**Kick-off: reducer for a robot joint, size 200**

An industrial robot builder needs a cycloidal reducer for the main joints of its mid-size arms. The same unit must carry the joint's bending loads, so that the driven link bolts straight onto it. The contract is for 2,000 a year. The builder's service crews swap whole units.

**Ratings**
- Ratio 125; 890 N m rated at 2,000 rpm input, from a servo that gives 12 N m.
- 4,450 N m in an emergency stop.
- 21 kN radial together with 3,300 N m of tilt, or 32 kN axial alone.
- Lost motion of 1 arcmin at most, measured at 3% of rated torque.
- 5,000 h at rated load.

**Room and surroundings**
- At most 100 mm long and 20 kg.
- Works in any attitude, in factory dust and coolant mist. We seal the output side; the robot's motor adapter closes the other.

**Fixed interfaces** (angles from one common axis)
- Robot frame: 200 h7 fit. On a 182 mm circle: twelve M8 through-screws from 15°, twelve M6 threads from 0° in both ends, and four 5 mm pins from 37.5° in the output end.
- Driven link: a flat face with a hollow 58 mm pilot that closes the centre. M8 screws: fourteen on a 131 mm circle at 0, 20, 60 and 80°, and eight on a 106 mm circle at 10 and 70°, all mirrored about both axes. Three M4 on a 76 mm circle hold a cover.
- Motor shaft: 24 × 50 mm with an 8 mm key, on the centre line.

**Our shop**

We machine and grind bearing steel. Our grinders make round and flat faces only, one axis per set-up, and nothing else here may cut steel once it is hard.

# The design

## What the joint asks for

The output turns at 2,000 / 125 = 16 rpm. Without losses the input needs 890 / 125 = 7.1 N m, so a 12 N m servo allows an efficiency as low as 59%. The emergency stop is five times the rated torque and sizes the static contacts. The tilting moment and radial force size the main bearing. One arcminute is 0.016 mm at a radius of 56 mm, so every clearance in the torque path counts in microns.

## One stage, on the centre line

A two-stage layout would put a spur stage ahead of three off-centre crankshafts. Each disc and flange would then have three off-centre bearing bores, each to be ground on its own axis. Each crank also needs four roller rows, twelve in all, to be matched by gauge.

I take one stage instead: 125 teeth inside 126 needles, driven by a central eccentric shaft that the motor shaft enters directly. This needs four rows. The price is a small eccentricity, 0.45 mm, and large forces on the eccentrics.

## Two discs, because of the shaft bearings

The torque acts on a pitch radius of 0.45 × 125 = 56.25 mm. A single thick disc would load the shaft with 890 / 0.05625 = 15.8 kN, or 7.9 kN on each shaft row. Sixteen 8 × 8 rollers have a capacity of about 34 kN, which gives some 1,100 h.

Two opposed discs carry 445 N m each. The tangential force is 7.9 kN a disc, or about 8.1 kN with the mesh's radial part. The two forces leave only a couple: 8.1 × 18 / 65 = 2.2 kN on each shaft row. With an even number of needles, one disc design serves both places, turned over.

Fifteen 11 × 14 rollers run between each 50 mm eccentric and the disc's 72 mm bore. Their capacity is about 73 kN, so they last (73 / 8.1)^(10/3) = 1,520 million turns, or 12,500 h.

## Needles and teeth without our own profile grinder

The needles are 2.5 mm thick and lie half sunk on a 147 mm circle, two end to end in each groove, one for each disc. A larger circle would allow a larger eccentricity and so a lower tooth load, but the groove mouths already reach a radius of 75.05 mm, where the thrust rollers begin.

The grooves are broached in the soft case and stay soft. The case's round and flat faces are ground true to them. The teeth are milled with 0.1 mm to spare and hardened only skin-deep, on a cold core. We grind the disc's round and flat faces, and an outside shop then grinds the flanks true to its bore and lugs. Needles come in gauges from 0 to −10 µm, so smaller ones take up discs that come out large.

## Getting the slow turn off an orbiting disc

Pins through round holes are the usual coupler. Eight pins on a 110 mm circle would see up to 4 × 445 / (8 × 0.055) = 4.0 kN each at rated torque. Each disc would also need eight holes ground on eight separate axes.

I use a cross between each disc and its flange. Two arms roll along a channel in the flange, and two roll between lugs on the disc, so all the guides are flat. Each arm carries 445 / (2 × 0.049) = 4.5 kN, shared by five 5 × 10 rollers at 0.9 kN each. The crosses are tool steel O1, 10 mm thick, hardened through.

## A main bearing with no rings

The frame's M8 holes come in to a radius of 86.5 mm. A bought bearing would need an outer ring there, and the raceway at 84 mm leaves only 2.5 mm. So the case and flanges, in 100Cr6, are themselves the raceways.

There are two square channels, one each side of the tooth band, with 54 rollers of 9 × 8.8 in each. One in three stands upright for radial load, and two lie flat for thrust and tilt. That split evens the load:
- Tilt: 3,300 / (18 × 0.0795) = 2.3 kN on the worst lying roller.
- Radial: 21 / 9 = 2.3 kN on the worst upright one.

## Tying the two flanges together

Four posts forged with the rear flange pass through windows in the discs, with 0.55 mm left at full orbit. Their ground height, 32.3 mm, sets the bearing's axial preload.

M14 class 12.9 screws at 200 N m give about 200 / (0.2 × 14) = 71 kN each. Tilt in the worst direction takes at most 3.3 / 4 × √(1 / 0.0354² + 1 / 0.0421²) = 30 kN from one. The posts carry only the rear disc's share of the torque, 2,225 N m in an emergency. Friction at 0.12 holds 4 × 71 × 0.12 × 55 = 1,870 N m. Four 6 mm dowels take the rest, at about 1.5 kN each, once their slip fit of about 0.01 mm is used up.

## Where the arcminute goes

The mesh gives 0.004 mm, the eccentric bearings 0.002 and the shaft bearings 0.006 × 18 / 65 = 0.0017. Together that is 0.0077 / 56.25, or 0.47 arcmin. Cross play and wind-up bring the estimate to 0.96. Rollers are therefore chosen by gauge against measured raceways. If the shaft runs 15 K warmer than the discs, its eccentrics grow 50 × 15 × 0.000012 = 0.009 mm. That closes the 0.002 mm play and preloads the row.

## How 2,000 a year are made

The case, flanges and discs start as forgings. The shaft is turned from 16MnCr5 bar, carburised and ground. The two kinds of cage are moulded in PA6-GF30 as open combs that draw straight from the mould. Rollers, needles, dowels, screws, snap rings, caps and seal are bought. Whether our grinders and fitters can keep up isn't shown: each unit takes 502 rollers and needles, and its hours have still to be added up.

## Keeping grease in and dirt out

A 148 × 170 × 8 lip seal runs on the output flange. Rubber caps close the four screw holes, and pressed plugs close the two grease holes. No cables or hoses pass through the unit; the robot's run outside.

## Building it up from the rear flange

1. Press in the dowels, set the first main rollers in stiff grease and lower the case over them.
2. Add the first cross with its rollers, the first disc, its eccentric rollers and cage, and the shaft.
3. Add the second eccentric bearing and disc, then slide the needles in one by one past the discs, two to each groove.
4. Add the second cross with its rollers and the remaining main rollers, then the output flange. The dowels engage about 2 mm before it meets a roller.
5. Tighten the screws. Fit the front shaft bearing, shim and snap ring, turn the unit over and do the same at the rear.
6. Grease it, then fit seal, caps and plugs.

In service the unit is exchanged whole. Later grease goes in at the open centre.

## Check against the brief

- **Ratio 125:** met, with the output reversed.
- **890 N m from a 12 N m servo:** to be tested. It needs 59% efficiency, and a single stage with this small an eccentricity has high friction. At that limit 1.0 kW would turn to heat, so friction and running temperature must be calculated before release.
- **4,450 N m emergency:** not shown yet, and to be tested. The eccentric rows see about 40 kN against some 80 kN static capacity. At a friction of 0.12 the frame screws hold 12 × 29 × 0.12 × 91 = 3,800 N m, so the four frame pins must take the rest, about 1.8 kN each. The worst cross roller is estimated at 3,940 MPa. Teeth beside the post windows, where the rim is 3.8 mm thick, would see an estimated 4,360 MPa in discs 13 mm thick, above the usual 4,000 MPa for rollers. The discs are therefore 16 mm thick, which brings these teeth to 4,360 × √(13 / 16) = 3,930 MPa. Teeth and cross rollers come out under 2% below the limit, too little for an estimate. The sharing of load among them must be calculated with the bending of rim and arms; above 4,000 MPa, the discs or crosses must be thicker. Both must still be checked for dents after a test stop at 4,450 N m, and lost motion measured again, as the rear flange can slip within its dowels' fit.
- **21 kN with 3,300 N m, or 32 kN axial:** the worst roller sees 2.3 kN, or about 1,500 MPa against 4,000, before preload. The axial case gives 32 / 36 = 0.9 kN a roller. To be confirmed by test.
- **5,000 h:** the eccentric bearings reach 12,500 h by calculation, not counting the preload from a warm shaft, and the main bearing an estimated 6,600 h. The life with that preload has to be worked out from the shaft's measured temperature; if it falls short, the row needs more play, which costs lost motion. The flanks and the cross rollers' tracks are unproven and must be tested once ground.
- **Lost motion of 1 arcmin:** missed at the worst. Hardening leaves perhaps 0.01 mm of ovality and pitch error, and gauges correct only mean size. That can add another 0.6 arcmin. Grinding the disc flanks once hard takes out most of it. We have no profile grinder, so an outside shop does this, at a price still to be asked. Even then the estimate is 0.96 at best, which leaves 0.04 arcmin, or 0.0007 mm, for all the error that remains. Lost motion must therefore be measured on units with ground discs, and whether the case's grooves need grinding too has to be measured with it. If more error remains, the mesh's 0.004 mm of play must come down.
- **Length and mass:** met, at 93.5 mm of 100 and 19.2 kg of 20.
- **Any attitude:** met. Every roller row is held at both ends.
- **Dust and mist:** to be tested. Every opening on the output side is closed once the link is on.
- **Interfaces:** met, but for one check. The shaft's end stands 1 mm beyond the output face, so the link's drawing must show that the pilot's hollow runs deeper than that.

design.py (build123d, millimetres) builds the pieces and their assembly, and ends with product, the parts list, where each made piece names the folder of its shop programs. Its other words: bodies: what moves as one, the first standing still; joins: how the copies of a body hold; joints: a tree, each at 0 in the pose drawn; flexible: thin and springy; loops: pins that close a linkage; couples: gears, screws, belts and cables; order: each copy with the way it comes from, and how far; show: about six seconds of the product at work; stands: false if it is held, hung or bolted down; mounted: what a wall, door or bench holds; along: threaded on before the wire is fixed; part_of: the larger machine; carries: the load of its use; yearly: how many are made in a year; spec: the ratings, loads, sizes and flows of such a product; tools: tool points with their payload.

FILE: design.py
"""Cycloidal bearing reducer for a robot joint: size 200, ratio 125, 890 N m."""
import math

from build123d import *


# Ratings, in N m and N
RATED_TORQUE, EMERGENCY_TORQUE = 890, 4450
RADIAL_FORCE, AXIAL_FORCE, TILTING_MOMENT = 21000, 32000, 3300
MOTOR_TORQUE = 12  # what the robot's servo must give, with losses: 2.5 kW at 2000 rpm

# Case
CASE_D = 200  # h7 locating bands
LENGTH = 92
BAND_W = 17
WAIST_D = 196
WAIST_RAMP = 2
CASE_CHAMFER = 2
LEAD_IN = 0.5
ROLLER_LEAD_IN = 0.8  # on each edge that is lowered over loose rollers
RELIEF_W, RELIEF = 1, 0.4  # wheel run-out in each ground corner
RIM_PCD = 182
RIM_COUNT = 12
RIM_HOLE_D = 9  # ISO 273 clearance for M8
RIM_HOLE_START = 15
RIM_THREAD = 6
RIM_THREAD_MOUTH = 7.6
RIM_PIN_D = 5  # H7 for ISO 2338 dowels
RIM_PIN_MOUTH = 6
RIM_PIN_COUNT = 4
RIM_PIN_START = 37.5
RIM_PIN_DEPTH = 10
SEAL_D = 170
SEAL_W = 8
SEAL_SUNK = 0.5
RUBBER_PRESS = 0.3  # on seal and caps; it squeezes the rubber skin on their steel shells by a fifth
LIP_PRESS = 0.6

# Tapped holes, ISO 261: pitch, tap drill, depth of thread, depth drilled
THREADS = {4: (0.7, 3.3, 8, 11), 6: (1, 5, 12, 15), 8: (1.25, 6.8, 12, 16), 14: (2, 12, 23, 29)}
DRILL_POINT = 140

# Gearing
MID = 43  # height of the plane between the discs
TEETH = 125
NEEDLES = TEETH + 1
NEEDLE_PCD = 147
NEEDLE_D, NEEDLE_L = 2.5, 15.8  # two to a groove, one for each disc; the largest ISO 3096 gauge, as those down to -0.010 take up large discs
GROOVE_D = NEEDLE_D  # the needle beds all round
ECCENTRICITY = 0.45
TOOTH_RELIEF = 0.002  # between the finished flank and its needle
MESH_LEAD_IN = 0.3  # on the teeth's ends and the grooves' mouths
FLANK_POINTS = 24  # a tooth
TOOTH_BAND_W = 32
DISC_T = 16  # 13 would put 4,360 MPa on the teeth beside the posts in an emergency stop
DISC_GAP = 0.1  # between the discs, and to each flange
POST_H = 2 * DISC_T + 3 * DISC_GAP  # ground to set the main bearing's preload

# Main bearing: two square channels, each with a full row; every upright roller stands between two lying ones.
# It lasts 6,600 h at 16 rpm under the tilting moment and the radial force together; the axial force is rated alone.
MAIN_PCD = 159
MAIN_ROLLER_D, MAIN_ROLLER_L = 9, 8.8
MAIN_GROUPS, MAIN_STEP = 18, 6.55  # threes in a row, and degrees from an upright roller to its neighbours
MAIN_ROLLERS = 3 * MAIN_GROUPS
LYING_INSET = 0.05  # a lying roller's flat end clears the curved outer raceway
MAIN_PLAY = 0.004  # radial, set by the gauge of the upright rollers
ROLLER_EDGE = 0.3
CASE_RACE_D = MAIN_PCD + MAIN_ROLLER_D
FLANGE_RACE_D = MAIN_PCD - MAIN_ROLLER_D - MAIN_PLAY

# Flanges; their heights count outward from the face that lies against the disc
FLANGE_D = 167
FACE_D = 148
FACE_CHAMFER = 0.8
REAR_SUNK = 1
OUTPUT_PROUD = 0.5  # a flat link on the output face clears the case's rim
OUTPUT_FACE = LENGTH + OUTPUT_PROUD
OUTPUT_Z = MID + POST_H / 2
REAR_Z = MID - POST_H / 2
OUTPUT_T = OUTPUT_FACE - OUTPUT_Z
REAR_T = REAR_Z - REAR_SUNK
THRUST_H = TOOTH_BAND_W / 2 + MAIN_ROLLER_D - POST_H / 2
SEAL_STEP_H = LENGTH - SEAL_SUNK - SEAL_W - 1 - OUTPUT_Z  # a millimetre under the seal
SEAL_RELIEF_W = 1.1
BORE_D = 58  # H6, for the driven link's pilot
BORE_CHAMFER = 1
OUTPUT_THREAD = 8
OUTPUT_THREAD_MOUTH = 9
OUTER_PCD, OUTER_ANGLES = 131, (0, 20, 60, 80)  # mirrored about both axes
INNER_PCD, INNER_ANGLES = 106, (10, 70)
COVER_PCD, COVER_COUNT = 76, 3
COVER_THREAD = 4
COVER_THREAD_MOUTH = 5
CAP_D, CAP_H = 30, 6
CAP_SUNK = 2
CAP_MOUTH = 32
CAP_BOSS_D, CAP_BOSS_H = 14, 0.8
PLUG_D = 14
PLUG_H = 8
PLUG_PRESS = 0.04  # pressed for good after the first fill; later grease goes in at the open centre
GREASE_D = 8

# Carrier posts, bolts and dowels
POST_PCD, POST_ANGLE = 110, 40
POST_D = 24
POST_NOSE_D = 11
POST_ROOM = 1
POST_RELIEF_W, POST_RELIEF = 6, 0.3  # wheel run-out round each post's foot
BOLT_D, BOLT_L = 14, 35  # ISO 4762
BOLT_HEAD_D, BOLT_HEAD_H, BOLT_KEY = 21, 14, 12
BOLT_HOLE_D = 15  # ISO 273 fine
BOLT_SEAT_D, BOLT_SEAT_H = 24, 15
DOWEL_PCD, DOWEL_ANGLE = 120, 25
DOWEL_D, DOWEL_L = 6, 22  # ISO 2338; they lead the output flange before it meets any roller
DOWEL_SEAT_D = DOWEL_D - 0.01  # ground; 0.018 tight on an m6 dowel
DOWEL_SUNK = 10
DOWEL_HOLE_D = DOWEL_D + 0.02  # ground; F7, which slips over an m6 dowel
DOWEL_HOLE_DEPTH = DOWEL_L - DOWEL_SUNK + 0.5

# Cross couplers and their guides
CROSS_T = 10
CROSS_PLAY = 0.15
CROSS_H = DISC_GAP / 2 + DISC_T + CROSS_PLAY
CROSS_SPAN = 130
CROSS_HUB_D, CROSS_BORE_D = 78, 52  # a stiff hub keeps the arms square to their rollers
ARM_W = 28  # between the roller tracks
LIP_H = 3
CROSS_CORNER_R = 2.25
CROSS_ROOT_R = 6
CROSS_ROLLER_D, CROSS_ROLLER_L = 5, CROSS_T  # disc and flange guide their ends
ROW_ROLLERS, ROW_PITCH, ROW_AT = 5, 5.05, 49
TRACK_L = 26
GUIDE_W = ARM_W + 2 * CROSS_ROLLER_D  # ground within 0.005, as the arms are; the rollers' gauge leaves 0 to 0.001 of play
LUG_T, LUG_H = 8.5, 9.8
LUG_FROM, LUG_TO = 36, 62
LUG_R = 2
POCKET_DEPTH = 10.2
CHANNEL_L = 135
BAY_W, BAY_D = 59, 140
HUB_ROOM_D = CROSS_HUB_D + 2
POCKET_R = 5.5
FLOOR_R = 0.5  # at the foot of pocket walls, posts and lugs
PHASE_HOLE_D, PHASE_HOLE_AT = 4, 60

# Shaft and its bearings; heights count from the plane between the discs.
# Each row's raceways are measured, and its play is set by a DIN 5402-1 roller gauge, -0.008 to +0.006.
SHAFT_PLAY, ECCENTRIC_PLAY = 0.006, 0.002  # radial
JOURNAL_D = 42 - SHAFT_PLAY
SHAFT_PROUD = 1.5
SHAFT_CHAMFER = 2
SHAFT_THREAD = 6
SHAFT_THREAD_MOUTH = 8.6
SHAFT_TOP = LENGTH + SHAFT_PROUD - MID
SHAFT_END = REAR_SUNK - MID
SHOULDER_D, SHOULDER_H = 45, 28.5
BODY_D, BODY_H = 47, 26.4  # its ends keep the cages in place
ECCENTRIC_D = 50 - ECCENTRIC_PLAY
ECCENTRIC_H = DISC_T + LEAD_IN
NECK_W = 1.1  # wheel run-out between the eccentrics
MOTOR_BORE_D, MOTOR_BORE_L = 24, 52  # H7 for an IEC 60072 shaft end 24 x 50
KEY_W, KEY_TO = 8, 15.3  # DIN 6885-1 hub keyway
KEY_RELIEF_D, KEY_RELIEF_W = 31, 6
SHAFT_ROLLER_D, SHAFT_ROLLER_L = 8, 8
SHAFT_ROLLERS = 16
SHAFT_PCD = BORE_D - SHAFT_ROLLER_D
END_PLAY = 0.03
ECCENTRIC_ROLLER_D, ECCENTRIC_ROLLER_L = 11, 14  # 12,500 h under the 8.1 kN of the rated torque
ECCENTRIC_ROLLERS = 15
ECCENTRIC_PCD = ECCENTRIC_D + ECCENTRIC_PLAY + ECCENTRIC_ROLLER_D
DISC_BORE_D = ECCENTRIC_PCD + ECCENTRIC_ROLLER_D
SHIM_D, SHIM_T = 57.7, 1  # ground to set the shaft's end play
RING_BORE, RING_D, RING_T, RING_GAP = 54.6, 59.2, 1.5, 6  # snap ring SB 58
RING_GROOVE_W = 1.6
SHIM_H = SHOULDER_H + SHAFT_ROLLER_L + 2 * END_PLAY
RING_H = SHIM_H + SHIM_T
RING_GROOVE_H = RING_H + RING_T - RING_GROOVE_W - POST_H / 2

# Comb cages
CAGE_BACK = 1.8
CAGE_PLAY = 0.1
CAGE_POCKET_PLAY = 0.2  # a side
CAGE_DRAFT = 0.6
SHAFT_CAGE = (45.6, 56, 9.6)  # bore, outside, height
ECCENTRIC_CAGE = (55, 66, 14)

UP = (Align.CENTER, Align.CENTER, Align.MIN)
DOWN = (Align.CENTER, Align.CENTER, Align.MAX)


def polar(pcd, angle):
    return pcd / 2 * math.cos(math.radians(angle)), pcd / 2 * math.sin(math.radians(angle))


def spaced(pcd, count, start=0):
    return [polar(pcd, start + 360 * k / count) for k in range(count)]


def mirrored(pcd, angles):
    return [polar(pcd, a) for a in sorted({b % 360 for a in angles for b in (a, 180 - a, 180 + a, -a)})]


RIM_HOLES = spaced(RIM_PCD, RIM_COUNT, RIM_HOLE_START)
RIM_THREADS = spaced(RIM_PCD, RIM_COUNT)
RIM_PINS = spaced(RIM_PCD, RIM_PIN_COUNT, RIM_PIN_START)
GROOVES = spaced(NEEDLE_PCD, NEEDLES)
OUTPUT_THREADS = mirrored(OUTER_PCD, OUTER_ANGLES) + mirrored(INNER_PCD, INNER_ANGLES)
COVER_THREADS = spaced(COVER_PCD, COVER_COUNT)
GREASE_HOLES = spaced(INNER_PCD, 2, 90)
ARM_HOLES = spaced(INNER_PCD, 4)
POSTS = mirrored(POST_PCD, [POST_ANGLE])
DOWELS = mirrored(DOWEL_PCD, [DOWEL_ANGLE])


def point_h(d):
    """Height of a drill's point."""
    return d / 2 / math.tan(math.radians(DRILL_POINT / 2))


def half_section(*corners):
    """A profile of (diameter, height) corners, to be revolved about Z."""
    with BuildSketch(Plane.XZ) as profile:
        with BuildLine():
            Polyline([(d / 2, z) for d, z in corners], close=True)
        make_face()
    return profile.sketch


def relief(d, shoulder, way, inside=False, width=RELIEF_W):
    """Corners of the groove that ends a raceway at its shoulder; the raceway lies on the side `way`."""
    bottom = d + 2 * RELIEF if inside else d - 2 * RELIEF
    return [(d, shoulder + way * width), (bottom, shoulder + way * width), (bottom, shoulder)]


def tapped_hole(size, mouth):
    """A countersunk blind thread, down from z = 0."""
    _, core, depth, drilled = THREADS[size]
    with BuildPart() as hole:
        revolve(half_section((0, 0), (mouth, 0), (size, (size - mouth) / 2), (size, -depth), (core, -depth),
                             (core, -drilled), (0, -drilled - point_h(core))), Axis.Z)
    return hole.part


def pin_hole(d, mouth, depth):
    """A countersunk blind dowel hole, down from z = 0."""
    with BuildPart() as hole:
        revolve(half_section((0, 0), (mouth, 0), (d, (d - mouth) / 2), (d, -depth), (0, -depth - point_h(d))), Axis.Z)
    return hole.part


def tooth_point(t, offset=0):
    """The disc's flank, t teeth on from the root on +X: an epitrochoid set back by the needle."""
    a, r = 2 * math.pi * t / TEETH, NEEDLE_PCD / 2
    x, y = r * math.cos(a) - ECCENTRICITY * math.cos(NEEDLES * a), r * math.sin(a) - ECCENTRICITY * math.sin(NEEDLES * a)
    nx = r * math.cos(a) - ECCENTRICITY * NEEDLES * math.cos(NEEDLES * a)
    ny = r * math.sin(a) - ECCENTRICITY * NEEDLES * math.sin(NEEDLES * a)
    back = (NEEDLE_D / 2 + TOOTH_RELIEF - offset) / math.hypot(nx, ny)
    return x - back * nx, y - back * ny


def tooth_outline(offset=0):
    """All the teeth, each one curve from root to root, whose points lie closer where the flank bends."""
    tooth = Edge.make_spline([tooth_point((1 - math.cos(math.pi * k / FLANK_POINTS)) / 2, offset) for k in range(FLANK_POINTS + 1)])
    return Face(Wire([tooth.rotate(Axis.Z, 360 * k / TEETH) for k in range(TEETH)]))


def post_outlines(grow=0):
    """The four pear-shaped posts, each round its bolt and its dowel."""
    big, small = POST_D / 2 + grow, POST_NOSE_D / 2 + grow
    with BuildSketch() as posts:
        for bolt, dowel in zip(map(Vector, POSTS), map(Vector, DOWELS)):
            way = (dowel - bolt).normalized()
            spread = math.degrees(math.acos((big - small) / (dowel - bolt).length))
            left, right = way.rotate(Axis.Z, spread), way.rotate(Axis.Z, -spread)
            with BuildLine():
                ThreePointArc(bolt + left * big, bolt - way * big, bolt + right * big)
                Line(bolt + right * big, dowel + right * small)
                ThreePointArc(dowel + right * small, dowel + way * small, dowel + left * small)
                Line(dowel + left * small, bolt + left * big)
            make_face()
    return posts.sketch


def pocket_outline():
    """A flange's room for the cross: the guide channel along X, the bay for the disc's lugs along Y, and a round for the hub."""
    with BuildSketch() as pocket:
        Circle(BAY_D / 2)
        Rectangle(BAY_W, CASE_D, mode=Mode.INTERSECT)
        Rectangle(CHANNEL_L, GUIDE_W)
        Circle(HUB_ROOM_D / 2)
        fillet([v for v in pocket.vertices() if math.hypot(v.X, v.Y) < ROW_AT], LUG_R)
        fillet([v for v in pocket.vertices() if math.hypot(v.X, v.Y) > ROW_AT], POCKET_R)
    return pocket.sketch


def cross_pocket():
    with BuildPart() as pocket:
        extrude(pocket_outline(), POCKET_DEPTH)
        fillet(pocket.edges().group_by(Axis.Z)[-1], FLOOR_R)
    return pocket.part


def lug_outlines(grow=0):
    """The disc's four guide lugs."""
    with BuildSketch() as lugs:
        with GridLocations(GUIDE_W + LUG_T, LUG_FROM + LUG_TO, 2, 2):
            RectangleRounded(LUG_T + 2 * grow, LUG_TO - LUG_FROM + 2 * grow, LUG_R + grow)
    return lugs.sketch


def cross_outline():
    """Hub and four arms; each flank has a roller track between two lips."""
    with BuildSketch() as cross:
        Circle(CROSS_HUB_D / 2)
        with PolarLocations(0, 2, angular_range=180):
            Rectangle(CROSS_SPAN, ARM_W + 2 * LIP_H)
        fillet([v for v in cross.vertices() if math.hypot(v.X, v.Y) < ROW_AT], CROSS_ROOT_R)
        fillet([v for v in cross.vertices() if math.hypot(v.X, v.Y) > ROW_AT], LUG_R)
        with PolarLocations(ROW_AT, 4):
            with GridLocations(0, ARM_W + 2 * LIP_H, 1, 2):
                RectangleRounded(TRACK_L, 2 * LIP_H, CROSS_CORNER_R, mode=Mode.SUBTRACT)
    return cross.sketch


def make_case():
    low, high = MID - TOOTH_BAND_W / 2, MID + TOOTH_BAND_W / 2
    seat = LENGTH - SEAL_SUNK - SEAL_W
    thread, pin = tapped_hole(RIM_THREAD, RIM_THREAD_MOUTH), pin_hole(RIM_PIN_D, RIM_PIN_MOUTH, RIM_PIN_DEPTH)
    mouth = GROOVE_D + 2 * MESH_LEAD_IN
    with BuildPart() as groove:
        revolve(half_section((0, low), (mouth, low), (GROOVE_D, low + MESH_LEAD_IN), (GROOVE_D, high - MESH_LEAD_IN), (mouth, high), (0, high)), Axis.Z)
    with BuildPart() as case:
        revolve(half_section(
            (CASE_RACE_D, 0), (CASE_D, 0), (CASE_D, BAND_W), (WAIST_D, BAND_W + WAIST_RAMP),
            (WAIST_D, LENGTH - BAND_W - WAIST_RAMP), (CASE_D, LENGTH - BAND_W), (CASE_D, LENGTH),
            (SEAL_D, LENGTH), (SEAL_D, seat), (CASE_RACE_D, seat),
            *relief(CASE_RACE_D, high, 1, inside=True), (NEEDLE_PCD, high),
            (NEEDLE_PCD, low), *reversed(relief(CASE_RACE_D, low, -1, inside=True))), Axis.Z)
        chamfer(case.edges().group_by(Axis.Z)[-1].sort_by(SortBy.RADIUS)[-1], CASE_CHAMFER)
        chamfer(case.edges().group_by(Axis.Z)[-1].sort_by(SortBy.RADIUS)[0], LEAD_IN)
        chamfer(case.edges().group_by(Axis.Z)[0].sort_by(SortBy.RADIUS)[-1], LEAD_IN)
        chamfer(case.edges().group_by(Axis.Z)[0].sort_by(SortBy.RADIUS)[0], ROLLER_LEAD_IN)
        with Locations(*GROOVES):
            add(groove.part, mode=Mode.SUBTRACT)
        with Locations(Plane.XY.offset(LENGTH)):
            with Locations(*RIM_HOLES):
                Hole(RIM_HOLE_D / 2)
            with Locations(*RIM_THREADS):
                add(thread, mode=Mode.SUBTRACT)
            with Locations(*RIM_PINS):
                add(pin, mode=Mode.SUBTRACT)
        with Locations(*RIM_THREADS):  # for the motor adapter
            add(thread, rotation=(180, 0, 0), mode=Mode.SUBTRACT)
    return case.part


def flange_section(thickness, *outer_end):
    """What both flanges share: main raceway, shaft raceway and snap ring groove."""
    return half_section(
        (BORE_D + 2 * LEAD_IN, 0), (FLANGE_RACE_D - 2 * ROLLER_LEAD_IN, 0), (FLANGE_RACE_D, ROLLER_LEAD_IN),
        *relief(FLANGE_RACE_D, THRUST_H, -1), (FLANGE_D, THRUST_H), *outer_end,
        (BORE_D + 2 * BORE_CHAMFER, thickness), (BORE_D, thickness - BORE_CHAMFER),
        (BORE_D, RING_GROOVE_H + RING_GROOVE_W), (RING_D, RING_GROOVE_H + RING_GROOVE_W),
        (RING_D, RING_GROOVE_H), (BORE_D, RING_GROOVE_H),
        (BORE_D, POCKET_DEPTH + LEAD_IN), (BORE_D + 2 * LEAD_IN, POCKET_DEPTH))


def make_output_flange():
    thread, small = tapped_hole(OUTPUT_THREAD, OUTPUT_THREAD_MOUTH), tapped_hole(COVER_THREAD, COVER_THREAD_MOUTH)
    pin = pin_hole(DOWEL_HOLE_D, DOWEL_D + 2 * LEAD_IN, DOWEL_HOLE_DEPTH)
    with BuildPart() as flange:
        revolve(flange_section(
            OUTPUT_T, (FLANGE_D, SEAL_STEP_H - LEAD_IN), (FLANGE_D - 2 * LEAD_IN, SEAL_STEP_H),
            *reversed(relief(FACE_D, SEAL_STEP_H, 1, width=SEAL_RELIEF_W)),
            (FACE_D, OUTPUT_T - FACE_CHAMFER), (FACE_D - 2 * FACE_CHAMFER, OUTPUT_T)), Axis.Z)
        add(cross_pocket(), mode=Mode.SUBTRACT)
        chamfer(flange.faces().sort_by(Axis.Z)[0].inner_wires()[0].edges(), ROLLER_LEAD_IN)
        with Locations(Plane.XY.offset(OUTPUT_T)):
            with Locations(*POSTS):
                CounterBoreHole(BOLT_HOLE_D / 2, BOLT_SEAT_D / 2, OUTPUT_T - BOLT_SEAT_H)
                CounterSinkHole(CAP_D / 2, CAP_MOUTH / 2, CAP_SUNK + CAP_H, 90)
            for d in (CAP_D, BOLT_SEAT_D):
                rims = flange.edges().filter_by(GeomType.CIRCLE).filter_by(lambda edge: math.isclose(edge.radius, d / 2))
                fillet(rims.group_by(Axis.Z)[0], FLOOR_R)
            with Locations(*GREASE_HOLES):
                CounterBoreHole(GREASE_D / 2, PLUG_D / 2, PLUG_H)
            with Locations(*OUTPUT_THREADS):
                add(thread, mode=Mode.SUBTRACT)
            with Locations(*COVER_THREADS):
                add(small, mode=Mode.SUBTRACT)
        with Locations(*DOWELS):
            add(pin, rotation=(180, 0, 0), mode=Mode.SUBTRACT)
    return flange.part


def make_rear_flange():
    thread, pin = tapped_hole(BOLT_D, BOLT_HOLE_D), pin_hole(DOWEL_SEAT_D, DOWEL_D + 2 * LEAD_IN, DOWEL_SUNK)
    with BuildPart() as flange:
        revolve(flange_section(REAR_T, (FLANGE_D, REAR_T - FACE_CHAMFER), (FLANGE_D - 2 * FACE_CHAMFER, REAR_T)), Axis.Z)
        add(cross_pocket(), mode=Mode.SUBTRACT)
        extrude(post_outlines(POST_RELIEF_W), POST_RELIEF, dir=(0, 0, 1), mode=Mode.SUBTRACT)
        extrude(Plane.XY.offset(POST_RELIEF) * post_outlines(), POST_H + POST_RELIEF, dir=(0, 0, -1))
        fillet(flange.edges(Select.LAST).group_by(Axis.Z)[-1], FLOOR_R)
        with Locations(Plane.XY.offset(-POST_H)):
            with Locations(*POSTS):
                add(thread, rotation=(180, 0, 0), mode=Mode.SUBTRACT)
            with Locations(*DOWELS):
                add(pin, rotation=(180, 0, 0), mode=Mode.SUBTRACT)
    return flange.part


def make_disc():
    ends, flanks = tooth_outline(-MESH_LEAD_IN), tooth_outline()
    with BuildPart() as disc:
        loft([ends, Pos(Z=MESH_LEAD_IN) * flanks, Pos(Z=DISC_T - MESH_LEAD_IN) * flanks, Pos(Z=DISC_T) * ends], ruled=True)
        extrude(post_outlines(POST_ROOM), DISC_T, dir=(0, 0, 1), mode=Mode.SUBTRACT)
        with Locations(*GREASE_HOLES):
            Hole(GREASE_D / 2)
        with Locations((PHASE_HOLE_AT, 0)):
            Hole(PHASE_HOLE_D / 2)
        revolve(half_section((0, 0), (DISC_BORE_D + 2 * LEAD_IN, 0), (DISC_BORE_D, LEAD_IN), (DISC_BORE_D, DISC_T - LEAD_IN),
                             (DISC_BORE_D + 2 * LEAD_IN, DISC_T), (0, DISC_T)), Axis.Z, mode=Mode.SUBTRACT)
        extrude(Plane.XY.offset(DISC_T) * lug_outlines(), LUG_H)
        fillet(disc.edges(Select.LAST).group_by(Axis.Z)[0], FLOOR_R)
        chamfer(disc.edges().group_by(Axis.Z)[-1], ROLLER_LEAD_IN)
    return disc.part


def make_cross():
    with BuildPart() as cross:
        extrude(cross_outline(), CROSS_T)
        Hole(CROSS_BORE_D / 2)
        with Locations(*ARM_HOLES):
            Hole(GREASE_D / 2)
    return cross.part


def make_shaft():
    floor = SHAFT_END + MOTOR_BORE_L
    steps = [*relief(JOURNAL_D, SHOULDER_H, 1), (SHOULDER_D, SHOULDER_H), (SHOULDER_D, BODY_H), (BODY_D, BODY_H)]
    thread = tapped_hole(SHAFT_THREAD, SHAFT_THREAD_MOUTH)
    with BuildPart() as shaft:
        revolve(half_section(
            (0, SHAFT_END), (JOURNAL_D, SHAFT_END), *[(d, -z) for d, z in steps],
            *reversed(steps), (JOURNAL_D, SHAFT_TOP), (0, SHAFT_TOP)), Axis.Z)
        chamfer(shaft.edges().sort_by(Axis.Z)[-1], SHAFT_CHAMFER)
        chamfer(shaft.edges().sort_by(Axis.Z)[0], BORE_CHAMFER)
        for side in (1, -1):  # opposed eccentrics
            lobe = half_section((0, side * NECK_W / 2), (ECCENTRIC_D, side * NECK_W / 2), (ECCENTRIC_D, side * (ECCENTRIC_H - LEAD_IN)),
                                (ECCENTRIC_D - 2 * LEAD_IN, side * ECCENTRIC_H), (0, side * ECCENTRIC_H))
            revolve(Pos(side * ECCENTRICITY, 0) * lobe, Axis((side * ECCENTRICITY, 0, 0), (0, 0, 1)))
        revolve(half_section(
            (0, SHAFT_END), (MOTOR_BORE_D + 2 * LEAD_IN, SHAFT_END), (MOTOR_BORE_D, SHAFT_END + LEAD_IN),
            (MOTOR_BORE_D, floor - KEY_RELIEF_W), (KEY_RELIEF_D, floor - KEY_RELIEF_W), (KEY_RELIEF_D, floor), (0, floor)),
            Axis.Z, mode=Mode.SUBTRACT)
        with BuildSketch(Plane.XY.offset(SHAFT_END)):
            Rectangle(KEY_TO, KEY_W, align=(Align.MIN, Align.CENTER))
        extrude(amount=MOTOR_BORE_L - KEY_RELIEF_W, mode=Mode.SUBTRACT)
        with Locations((0, 0, SHAFT_TOP)):
            add(thread, mode=Mode.SUBTRACT)
    return shaft.part


def comb_cage(bore, outside, height, pcd, count, roller_d):
    """A ring with a finger between each two rollers; all walls are drafted from the ring's back."""
    slope = math.tan(math.radians(CAGE_DRAFT))
    pocket = roller_d / 2 + CAGE_POCKET_PLAY
    with BuildPart() as cage:
        revolve(half_section((bore, 0), (outside, 0), (outside - 2 * slope * height, height), (bore + 2 * slope * height, height)), Axis.Z)
        with Locations((0, 0, CAGE_BACK)):
            with PolarLocations(pcd / 2, count):
                Cone(pocket, pocket + slope * height, height, align=UP, mode=Mode.SUBTRACT)
        fillet(cage.edges().filter_by(GeomType.CIRCLE).group_by(SortBy.RADIUS)[0], FLOOR_R)
    return cage.part


def make_shaft_cage():
    return comb_cage(*SHAFT_CAGE, SHAFT_PCD, SHAFT_ROLLERS, SHAFT_ROLLER_D)


def make_eccentric_cage():
    return comb_cage(*ECCENTRIC_CAGE, ECCENTRIC_PCD, ECCENTRIC_ROLLERS, ECCENTRIC_ROLLER_D)


def make_shim():
    with BuildPart() as shim:
        Cylinder(SHIM_D / 2, SHIM_T, align=UP)
        Hole(RING_BORE / 2)
    return shim.part


def make_grease_plug():
    with BuildPart() as plug:
        Cylinder((PLUG_D + PLUG_PRESS) / 2, PLUG_H, align=UP)
        chamfer(plug.edges().sort_by(Axis.Z)[0], LEAD_IN)
    return plug.part


def cylindrical_roller(d, length):
    with BuildPart() as roller:
        Cylinder(d / 2, length)
        chamfer(roller.edges().filter_by(GeomType.CIRCLE), ROLLER_EDGE)
    return roller.part


def make_main_roller():
    return cylindrical_roller(MAIN_ROLLER_D, MAIN_ROLLER_L)


def make_shaft_roller():
    return cylindrical_roller(SHAFT_ROLLER_D, SHAFT_ROLLER_L)


def make_eccentric_roller():
    return cylindrical_roller(ECCENTRIC_ROLLER_D, ECCENTRIC_ROLLER_L)


def make_cross_roller():
    return cylindrical_roller(CROSS_ROLLER_D, CROSS_ROLLER_L)


def make_needle():
    with BuildPart() as needle:
        Cylinder(NEEDLE_D / 2, NEEDLE_L)
        chamfer(needle.edges().filter_by(GeomType.CIRCLE), ROLLER_EDGE)
    return needle.part


def make_dowel():
    with BuildPart() as dowel:
        Cylinder(DOWEL_D / 2, DOWEL_L, align=UP)
        chamfer(dowel.edges().filter_by(GeomType.CIRCLE), LEAD_IN)
    return dowel.part


def make_carrier_bolt():
    with BuildPart() as bolt:
        Cylinder(BOLT_HEAD_D / 2, BOLT_HEAD_H, align=UP)
        Cylinder(BOLT_D / 2, BOLT_L, align=DOWN)
        chamfer(bolt.edges().filter_by(GeomType.CIRCLE).sort_by(Axis.Z)[-1], BOLT_D / 10)
        chamfer(bolt.edges().filter_by(GeomType.CIRCLE).sort_by(Axis.Z)[0], LEAD_IN)
        with BuildSketch(Plane.XY.offset(BOLT_HEAD_H)):
            RegularPolygon(BOLT_KEY / 2, 6, major_radius=False)
        extrude(amount=-BOLT_HEAD_H / 2, mode=Mode.SUBTRACT)
    return bolt.part


def make_snap_ring():
    with BuildPart() as ring:
        with BuildSketch():
            Circle(RING_D / 2)
            Circle(RING_BORE / 2, mode=Mode.SUBTRACT)
            Rectangle(RING_GAP, RING_D, align=(Align.CENTER, Align.MAX), mode=Mode.SUBTRACT)
        extrude(amount=RING_T)
    return ring.part


def make_seal():
    wall, lip = 1.5, 2
    with BuildPart() as seal:
        revolve(half_section(
            (SEAL_D - 2 * LEAD_IN, 0), (SEAL_D + RUBBER_PRESS, lip), (SEAL_D + RUBBER_PRESS, SEAL_W),
            (FACE_D, SEAL_W), (FACE_D, SEAL_W - wall / 2), (FACE_D + lip, SEAL_W / 2),
            (FACE_D - LIP_PRESS, lip), (FACE_D + lip, LEAD_IN), (FACE_D + lip + 2 * wall, LEAD_IN),
            (FACE_D + lip + 2 * wall, SEAL_W - wall), (SEAL_D - 2 * wall, SEAL_W - wall), (SEAL_D - 2 * wall, 0)), Axis.Z)
    return seal.part


def make_cap():
    wall = 1.5
    with BuildPart() as cap:
        Cylinder((CAP_D + RUBBER_PRESS) / 2, CAP_H, align=UP)
        chamfer(cap.edges().sort_by(Axis.Z)[-1], BORE_CHAMFER)
        chamfer(cap.edges().sort_by(Axis.Z)[0], LEAD_IN)
        Cylinder(CAP_D / 2 - wall, CAP_H - wall, align=UP, mode=Mode.SUBTRACT)
        with Locations((0, 0, CAP_H)):
            Cone(CAP_BOSS_D / 2, CAP_BOSS_D / 2 - wall, CAP_BOSS_H, align=UP)
    return cap.part


def half(side):
    """The output half (1) or the rear half (-1): the same places, turned over about Y."""
    return Location((0, 0, MID), (0, 90 - 90 * side, 0))


def eccentric_seat(side):
    """The eccentric cages lie back to back: each row runs between its cage's back and its cross, clear of the other disc."""
    return half(side) * Location((ECCENTRICITY, 0, CAGE_PLAY))


def circle_of(seat, pcd, count, height):
    return [seat * Location((x, y, height)) for x, y in spaced(pcd, count)]


def main_row(side):
    height = (TOOTH_BAND_W + MAIN_ROLLER_D) / 2
    return [half(side) * Rot(Z=360 * k / MAIN_GROUPS + lying * MAIN_STEP)
            * Location((MAIN_PCD / 2 - abs(lying) * LYING_INSET, 0, height), (0, 90 * lying, 0))
            for k in range(MAIN_GROUPS) for lying in (-1, 0, 1)]


def cross_rows(side):
    return [half(side) * Location((ECCENTRICITY, 0, CROSS_H + CROSS_T / 2), (0, 0, 90 * arm))
            * Location((ROW_AT + (k - (ROW_ROLLERS - 1) / 2) * ROW_PITCH, flank * (ARM_W + CROSS_ROLLER_D) / 2, 0))
            for arm in range(4) for flank in (1, -1) for k in range(ROW_ROLLERS)]


SIDES = (-1, 1)

if __name__ == "__main__":
    disc, cross, shim, ring = make_disc(), make_cross(), make_shim(), make_snap_ring()
    shaft_cage, eccentric_cage = make_shaft_cage(), make_eccentric_cage()
    needle, dowel, bolt, cap, plug = make_needle(), make_dowel(), make_carrier_bolt(), make_cap(), make_grease_plug()
    main_roller, shaft_roller = make_main_roller(), make_shaft_roller()
    eccentric_roller, cross_roller = make_eccentric_roller(), make_cross_roller()
    shaft_row = (SHAFT_PCD, SHAFT_ROLLERS, SHOULDER_H + END_PLAY + SHAFT_ROLLER_L / 2)
    eccentric_row = (ECCENTRIC_PCD, ECCENTRIC_ROLLERS, CAGE_BACK + CAGE_PLAY + ECCENTRIC_ROLLER_L / 2)
    assembly = Compound(children=[
        Location((0, 0, 0)) * make_case(),  # Case-1
        Location((0, 0, OUTPUT_Z)) * make_output_flange(),  # Output flange-1
        Location((0, 0, REAR_Z), (0, 180, 0)) * make_rear_flange(),  # Rear flange-1
        Location((0, 0, MID)) * make_shaft(),  # Shaft-1
        *[half(s) * Location((ECCENTRICITY, 0, DISC_GAP / 2)) * disc for s in SIDES],  # Disc
        *[half(s) * Location((ECCENTRICITY, 0, CROSS_H)) * cross for s in SIDES],  # Cross
        *[eccentric_seat(s) * eccentric_cage for s in SIDES],  # Eccentric cage
        *[half(s) * Location((0, 0, SHOULDER_H - CAGE_BACK)) * shaft_cage for s in SIDES],  # Shaft cage
        *[half(s) * Location((0, 0, SHIM_H)) * shim for s in SIDES],  # Shim
        *[half(s) * Location((0, 0, RING_H)) * ring for s in SIDES],  # Snap ring
        *[Location((x, y, MID + s * TOOTH_BAND_W / 4)) * needle for s in SIDES for x, y in GROOVES],  # Needle
        *[place * main_roller for s in SIDES for place in main_row(s)],  # Main roller
        *[place * shaft_roller for s in SIDES for place in circle_of(half(s), *shaft_row)],  # Shaft roller
        *[place * eccentric_roller for s in SIDES for place in circle_of(eccentric_seat(s), *eccentric_row)],  # Eccentric roller
        *[place * cross_roller for s in SIDES for place in cross_rows(s)],  # Cross roller
        *[Location((x, y, OUTPUT_Z - DOWEL_SUNK)) * dowel for x, y in DOWELS],  # Dowel
        *[Location((x, y, OUTPUT_Z + BOLT_SEAT_H)) * bolt for x, y in POSTS],  # Carrier bolt
        *[Location((x, y, OUTPUT_FACE - CAP_SUNK - CAP_H)) * cap for x, y in POSTS],  # Cap
        *[Location((x, y, OUTPUT_FACE - PLUG_H)) * plug for x, y in GREASE_HOLES],  # Grease plug
        Location((0, 0, LENGTH - SEAL_SUNK - SEAL_W)) * make_seal(),  # Seal-1
    ])


def copies(name, count, row=0):
    return [f"{name}-{row * count + k + 1}" for k in range(count)]


def lowered(names, side=1):
    """From above; side -1 once the reducer has been turned over."""
    return {"put": names, "from": [0, 0, side], "travel": LENGTH + 10}


def caged(kind, count, row, side=1):
    """A cage lies on its back on the bench, is filled from above, and is lowered the same way up, carrying its rollers."""
    name = f"{kind.lower()} bearing {row + 1}"
    fill = {"put": copies(f"{kind} roller", count, row), "from": [0, 0, side], "travel": DISC_T}
    return [{"group": name, "steps": [{"put": [f"{kind} cage-{row + 1}"]}, fill]}, lowered([f"@{name}"], side)]


CROSS_ROLLERS = 8 * ROW_ROLLERS
CAGE_RATIO = JOURNAL_D / (JOURNAL_D + BORE_D) * NEEDLES / TEETH  # a shaft cage against the carrier, for each input turn
Z = [0, 0, 1]

product = {
    "name": "Cycloidal bearing reducer 200-125",
    "yearly": 2000,
    "part_of": "industrial robot joint",  # motor, brake, encoder and cables are the robot's
    "pieces": {
        "Case": {"folder": "case", "material": "bearing steel 100Cr6", "finish": "steel"},
        "Output flange": {"folder": "output_flange", "material": "bearing steel 100Cr6", "finish": "steel"},
        "Rear flange": {"folder": "rear_flange", "material": "bearing steel 100Cr6", "finish": "steel"},
        "Shaft": {"folder": "shaft", "material": "case-hardening steel 16MnCr5", "finish": "steel"},
        "Disc": {"folder": "disc", "material": "bearing steel 100Cr6", "finish": "steel"},
        "Cross": {"folder": "cross", "material": "tool steel O1", "finish": "steel"},
        "Eccentric cage": {"folder": "eccentric_cage", "material": "PA6-GF30", "finish": "#2f6b35 plastic"},
        "Shaft cage": {"folder": "shaft_cage", "material": "PA6-GF30", "finish": "#2f6b35 plastic"},
        "Shim": {"folder": "shim", "material": "tool steel O1", "finish": "steel"},
        "Grease plug": {"folder": "grease_plug", "material": "aluminium 6061-T6", "finish": "aluminium"},
        "Snap ring": {"bought": "snap ring for bores SB 58", "material": "spring steel", "finish": "steel", "grams": 4.7, "flexible": True},
        "Needle": {"bought": "needle roller 2.5 x 15.8, ISO 3096 gauges 0 to -10 um", "material": "bearing steel 100Cr6", "finish": "steel", "grams": 0.6},
        "Main roller": {"bought": "cylindrical roller 9 x 8.8, gauges -8 to +6 um", "material": "bearing steel 100Cr6", "finish": "steel", "grams": 4.37},
        "Shaft roller": {"bought": "cylindrical roller DIN 5402 8 x 8, gauges -8 to +6 um", "material": "bearing steel 100Cr6", "finish": "steel", "grams": 3.14},
        "Eccentric roller": {"bought": "cylindrical roller 11 x 14, gauges -8 to +6 um", "material": "bearing steel 100Cr6", "finish": "steel", "grams": 10.4},
        "Cross roller": {"bought": "cylindrical roller DIN 5402 5 x 10, gauges -8 to +6 um", "material": "bearing steel 100Cr6", "finish": "steel", "grams": 1.53},
        "Dowel": {"bought": f"ISO2338 {DOWEL_D}x{DOWEL_L}"},  # hardened, to ISO 8734 with the same sizes
        "Carrier bolt": {"bought": f"ISO4762 M{BOLT_D}x{BOLT_L}", "finish": "blackened steel"},  # class 12.9, tightened to 200 N m with threadlocker
        "Cap": {"bought": "sealing end cap 30 x 6, NBR on steel", "material": "rubber NBR", "finish": "black rubber", "grams": 7},
        "Seal": {"bought": "radial shaft seal 148 x 170 x 8, NBR on steel", "material": "rubber NBR", "finish": "black rubber", "grams": 70},
    },
    "bodies": {
        "case": ["Case-1"],
        "carrier": ["Output flange-1", "Rear flange-1", *copies("Dowel", 4), *copies("Carrier bolt", 4), *copies("Cap", 4),
                    *copies("Grease plug", 2), *copies("Shim", 2), *copies("Snap ring", 2)],
        "rear cage": ["Shaft cage-1", *copies("Shaft roller", SHAFT_ROLLERS)],
        "front cage": ["Shaft cage-2", *copies("Shaft roller", SHAFT_ROLLERS, 1)],
        "shaft": ["Shaft-1", *copies("Eccentric cage", 2), *copies("Eccentric roller", 2 * ECCENTRIC_ROLLERS)],
        "rear cross": ["Cross-1", *copies("Cross roller", CROSS_ROLLERS)],
        "front cross": ["Cross-2", *copies("Cross roller", CROSS_ROLLERS, 1)],
        "rear disc": ["Disc-1"],
        "front disc": ["Disc-2"],
    },
    "joins": [
        ["Seal-1", "Case-1", "press"],
        *[[name, "Rear flange-1", "press"] for name in copies("Dowel", 4)],
        *[[name, "Output flange-1", "press"] for name in copies("Cap", 4) + copies("Grease plug", 2)],
        ["Snap ring-1", "Rear flange-1", "snap"],
        ["Snap ring-2", "Output flange-1", "snap"],
    ],
    "joints": [
        {"name": "output", "type": "hinge", "on": "case", "moves": "carrier", "at": [0, 0, MID], "axis": Z},
        {"name": "input", "type": "hinge", "on": "case", "moves": "shaft", "at": [0, 0, MID], "axis": Z},
        {"name": "rear cage", "type": "hinge", "on": "carrier", "moves": "rear cage", "at": [0, 0, MID - SHOULDER_H], "axis": Z},
        {"name": "front cage", "type": "hinge", "on": "carrier", "moves": "front cage", "at": [0, 0, MID + SHOULDER_H], "axis": Z},
        {"name": "rear disc", "type": "hinge", "on": "shaft", "moves": "rear disc", "at": [-ECCENTRICITY, 0, MID - DISC_T / 2], "axis": Z},
        {"name": "front disc", "type": "hinge", "on": "shaft", "moves": "front disc", "at": [ECCENTRICITY, 0, MID + DISC_T / 2], "axis": Z},
        {"name": "rear cross", "type": "slide", "on": "carrier", "moves": "rear cross", "at": [0, 0, MID - CROSS_H], "axis": [1, 0, 0], "range": [0, 2 * ECCENTRICITY]},
        {"name": "front cross", "type": "slide", "on": "carrier", "moves": "front cross", "at": [0, 0, MID + CROSS_H], "axis": [-1, 0, 0], "range": [0, 2 * ECCENTRICITY]},
    ],
    "loops": [
        {"between": [f"{end} disc", f"{end} cross"], "type": "slot", "along": [0, 1, 0], "axis": Z,
         "at": [side * ECCENTRICITY, arm * ROW_AT, MID + side * (CROSS_H + CROSS_T / 2)]}
        for end, side in zip(("rear", "front"), SIDES) for arm in SIDES
    ],
    "couples": [
        {"follows": "rear disc", "drive": "input", "ratio": -NEEDLES / TEETH, "between": ["Disc-1", f"Needle-{NEEDLES // 2 + 1}"]},
        {"follows": "front disc", "drive": "input", "ratio": -NEEDLES / TEETH, "between": ["Disc-2", f"Needle-{NEEDLES + 1}"]},
    ],
    # The rear flange lies on a plate whose pin centres the shaft by its motor bore. Main and cross rollers are full rows
    # without cages: each is set in stiff grease against its raceway, and what is lowered over them has a lead-in.
    "order": [
        {"put": ["Rear flange-1"]},
        lowered(copies("Dowel", 4)),
        *[lowered(copies("Main roller", MAIN_ROLLERS)[k::3]) for k in range(3)],
        lowered(["Case-1"]),
        lowered(["Cross-1"]),
        *[lowered(copies("Cross roller", CROSS_ROLLERS)[k::ROW_ROLLERS]) for k in range(ROW_ROLLERS)],
        lowered(["Disc-1"]),
        lowered(copies("Eccentric roller", ECCENTRIC_ROLLERS)),  # stood on the cross at their pitch, in grease against the disc's bore
        lowered(["Eccentric cage-1"]),  # fingers down, between them
        lowered(["Shaft-1"]),
        *caged("Eccentric", ECCENTRIC_ROLLERS, 1),
        lowered(["Disc-2"]),
        lowered(copies("Needle", NEEDLES)),  # one by one, past both discs, which their bearings now locate
        lowered(copies("Needle", NEEDLES, 1)),  # and one more on top of each
        lowered(["Cross-2"]),
        *[lowered(copies("Cross roller", CROSS_ROLLERS, 1)[k::ROW_ROLLERS]) for k in range(ROW_ROLLERS)],
        *[lowered(copies("Main roller", MAIN_ROLLERS, 1)[k::3]) for k in range(3)],
        lowered(["Output flange-1"]),
        lowered(copies("Carrier bolt", 4)),
        *caged("Shaft", SHAFT_ROLLERS, 1),
        lowered(["Shim-2"]),
        lowered(["Snap ring-2"]),
        # Turned over for the rear bearing, and back again
        *caged("Shaft", SHAFT_ROLLERS, 0, -1),
        lowered(["Shim-1"], -1),
        lowered(["Snap ring-1"], -1),
        lowered(["Seal-1"]),
        lowered(copies("Cap", 4)),
        lowered(copies("Grease plug", 2)),
    ],
    "show": [{"move": {"input": turn, "rear cage": turn * CAGE_RATIO, "front cage": turn * CAGE_RATIO}, "seconds": 3} for turn in (180 * TEETH, 0)],
    "stands": False,
    "mounted": ["Case-1"],
    # A reducer has no payload of its own; this is the mass that its axial rating carries
    "tools": [{"on": "Output flange-1", "at": [0, 0, OUTPUT_FACE], "payload_kg": round(AXIAL_FORCE / 9.81)}],
    "carries": [{"on": ["Output flange-1"], "newtons": AXIAL_FORCE}],
    "spec": {
        "size": [CASE_D, CASE_D, LENGTH + SHAFT_PROUD],
        "grams": 19200,
        "mates": [["Case-1", f"PCD {RIM_PCD}"], ["Output flange-1", f"PCD {OUTER_PCD}"], ["Output flange-1", f"M{OUTPUT_THREAD}"]],
        "work": [{"drive": "input", "by": "motor", "out": "output", "travel": 360 / TEETH, "newtons": 1000 * RATED_TORQUE, "rated": 1000 * MOTOR_TORQUE}],
        "loads": [
            {"joint": "output", "newton_metres": EMERGENCY_TORQUE},
            {"joint": "input", "newton_metres": EMERGENCY_TORQUE / TEETH},
            {"on": "Output flange-1", "newtons": RADIAL_FORCE, "way": [1, 0, 0], "at": [0, 0, MID + 1000 * TILTING_MOMENT / RADIAL_FORCE]},
        ],
    },
}
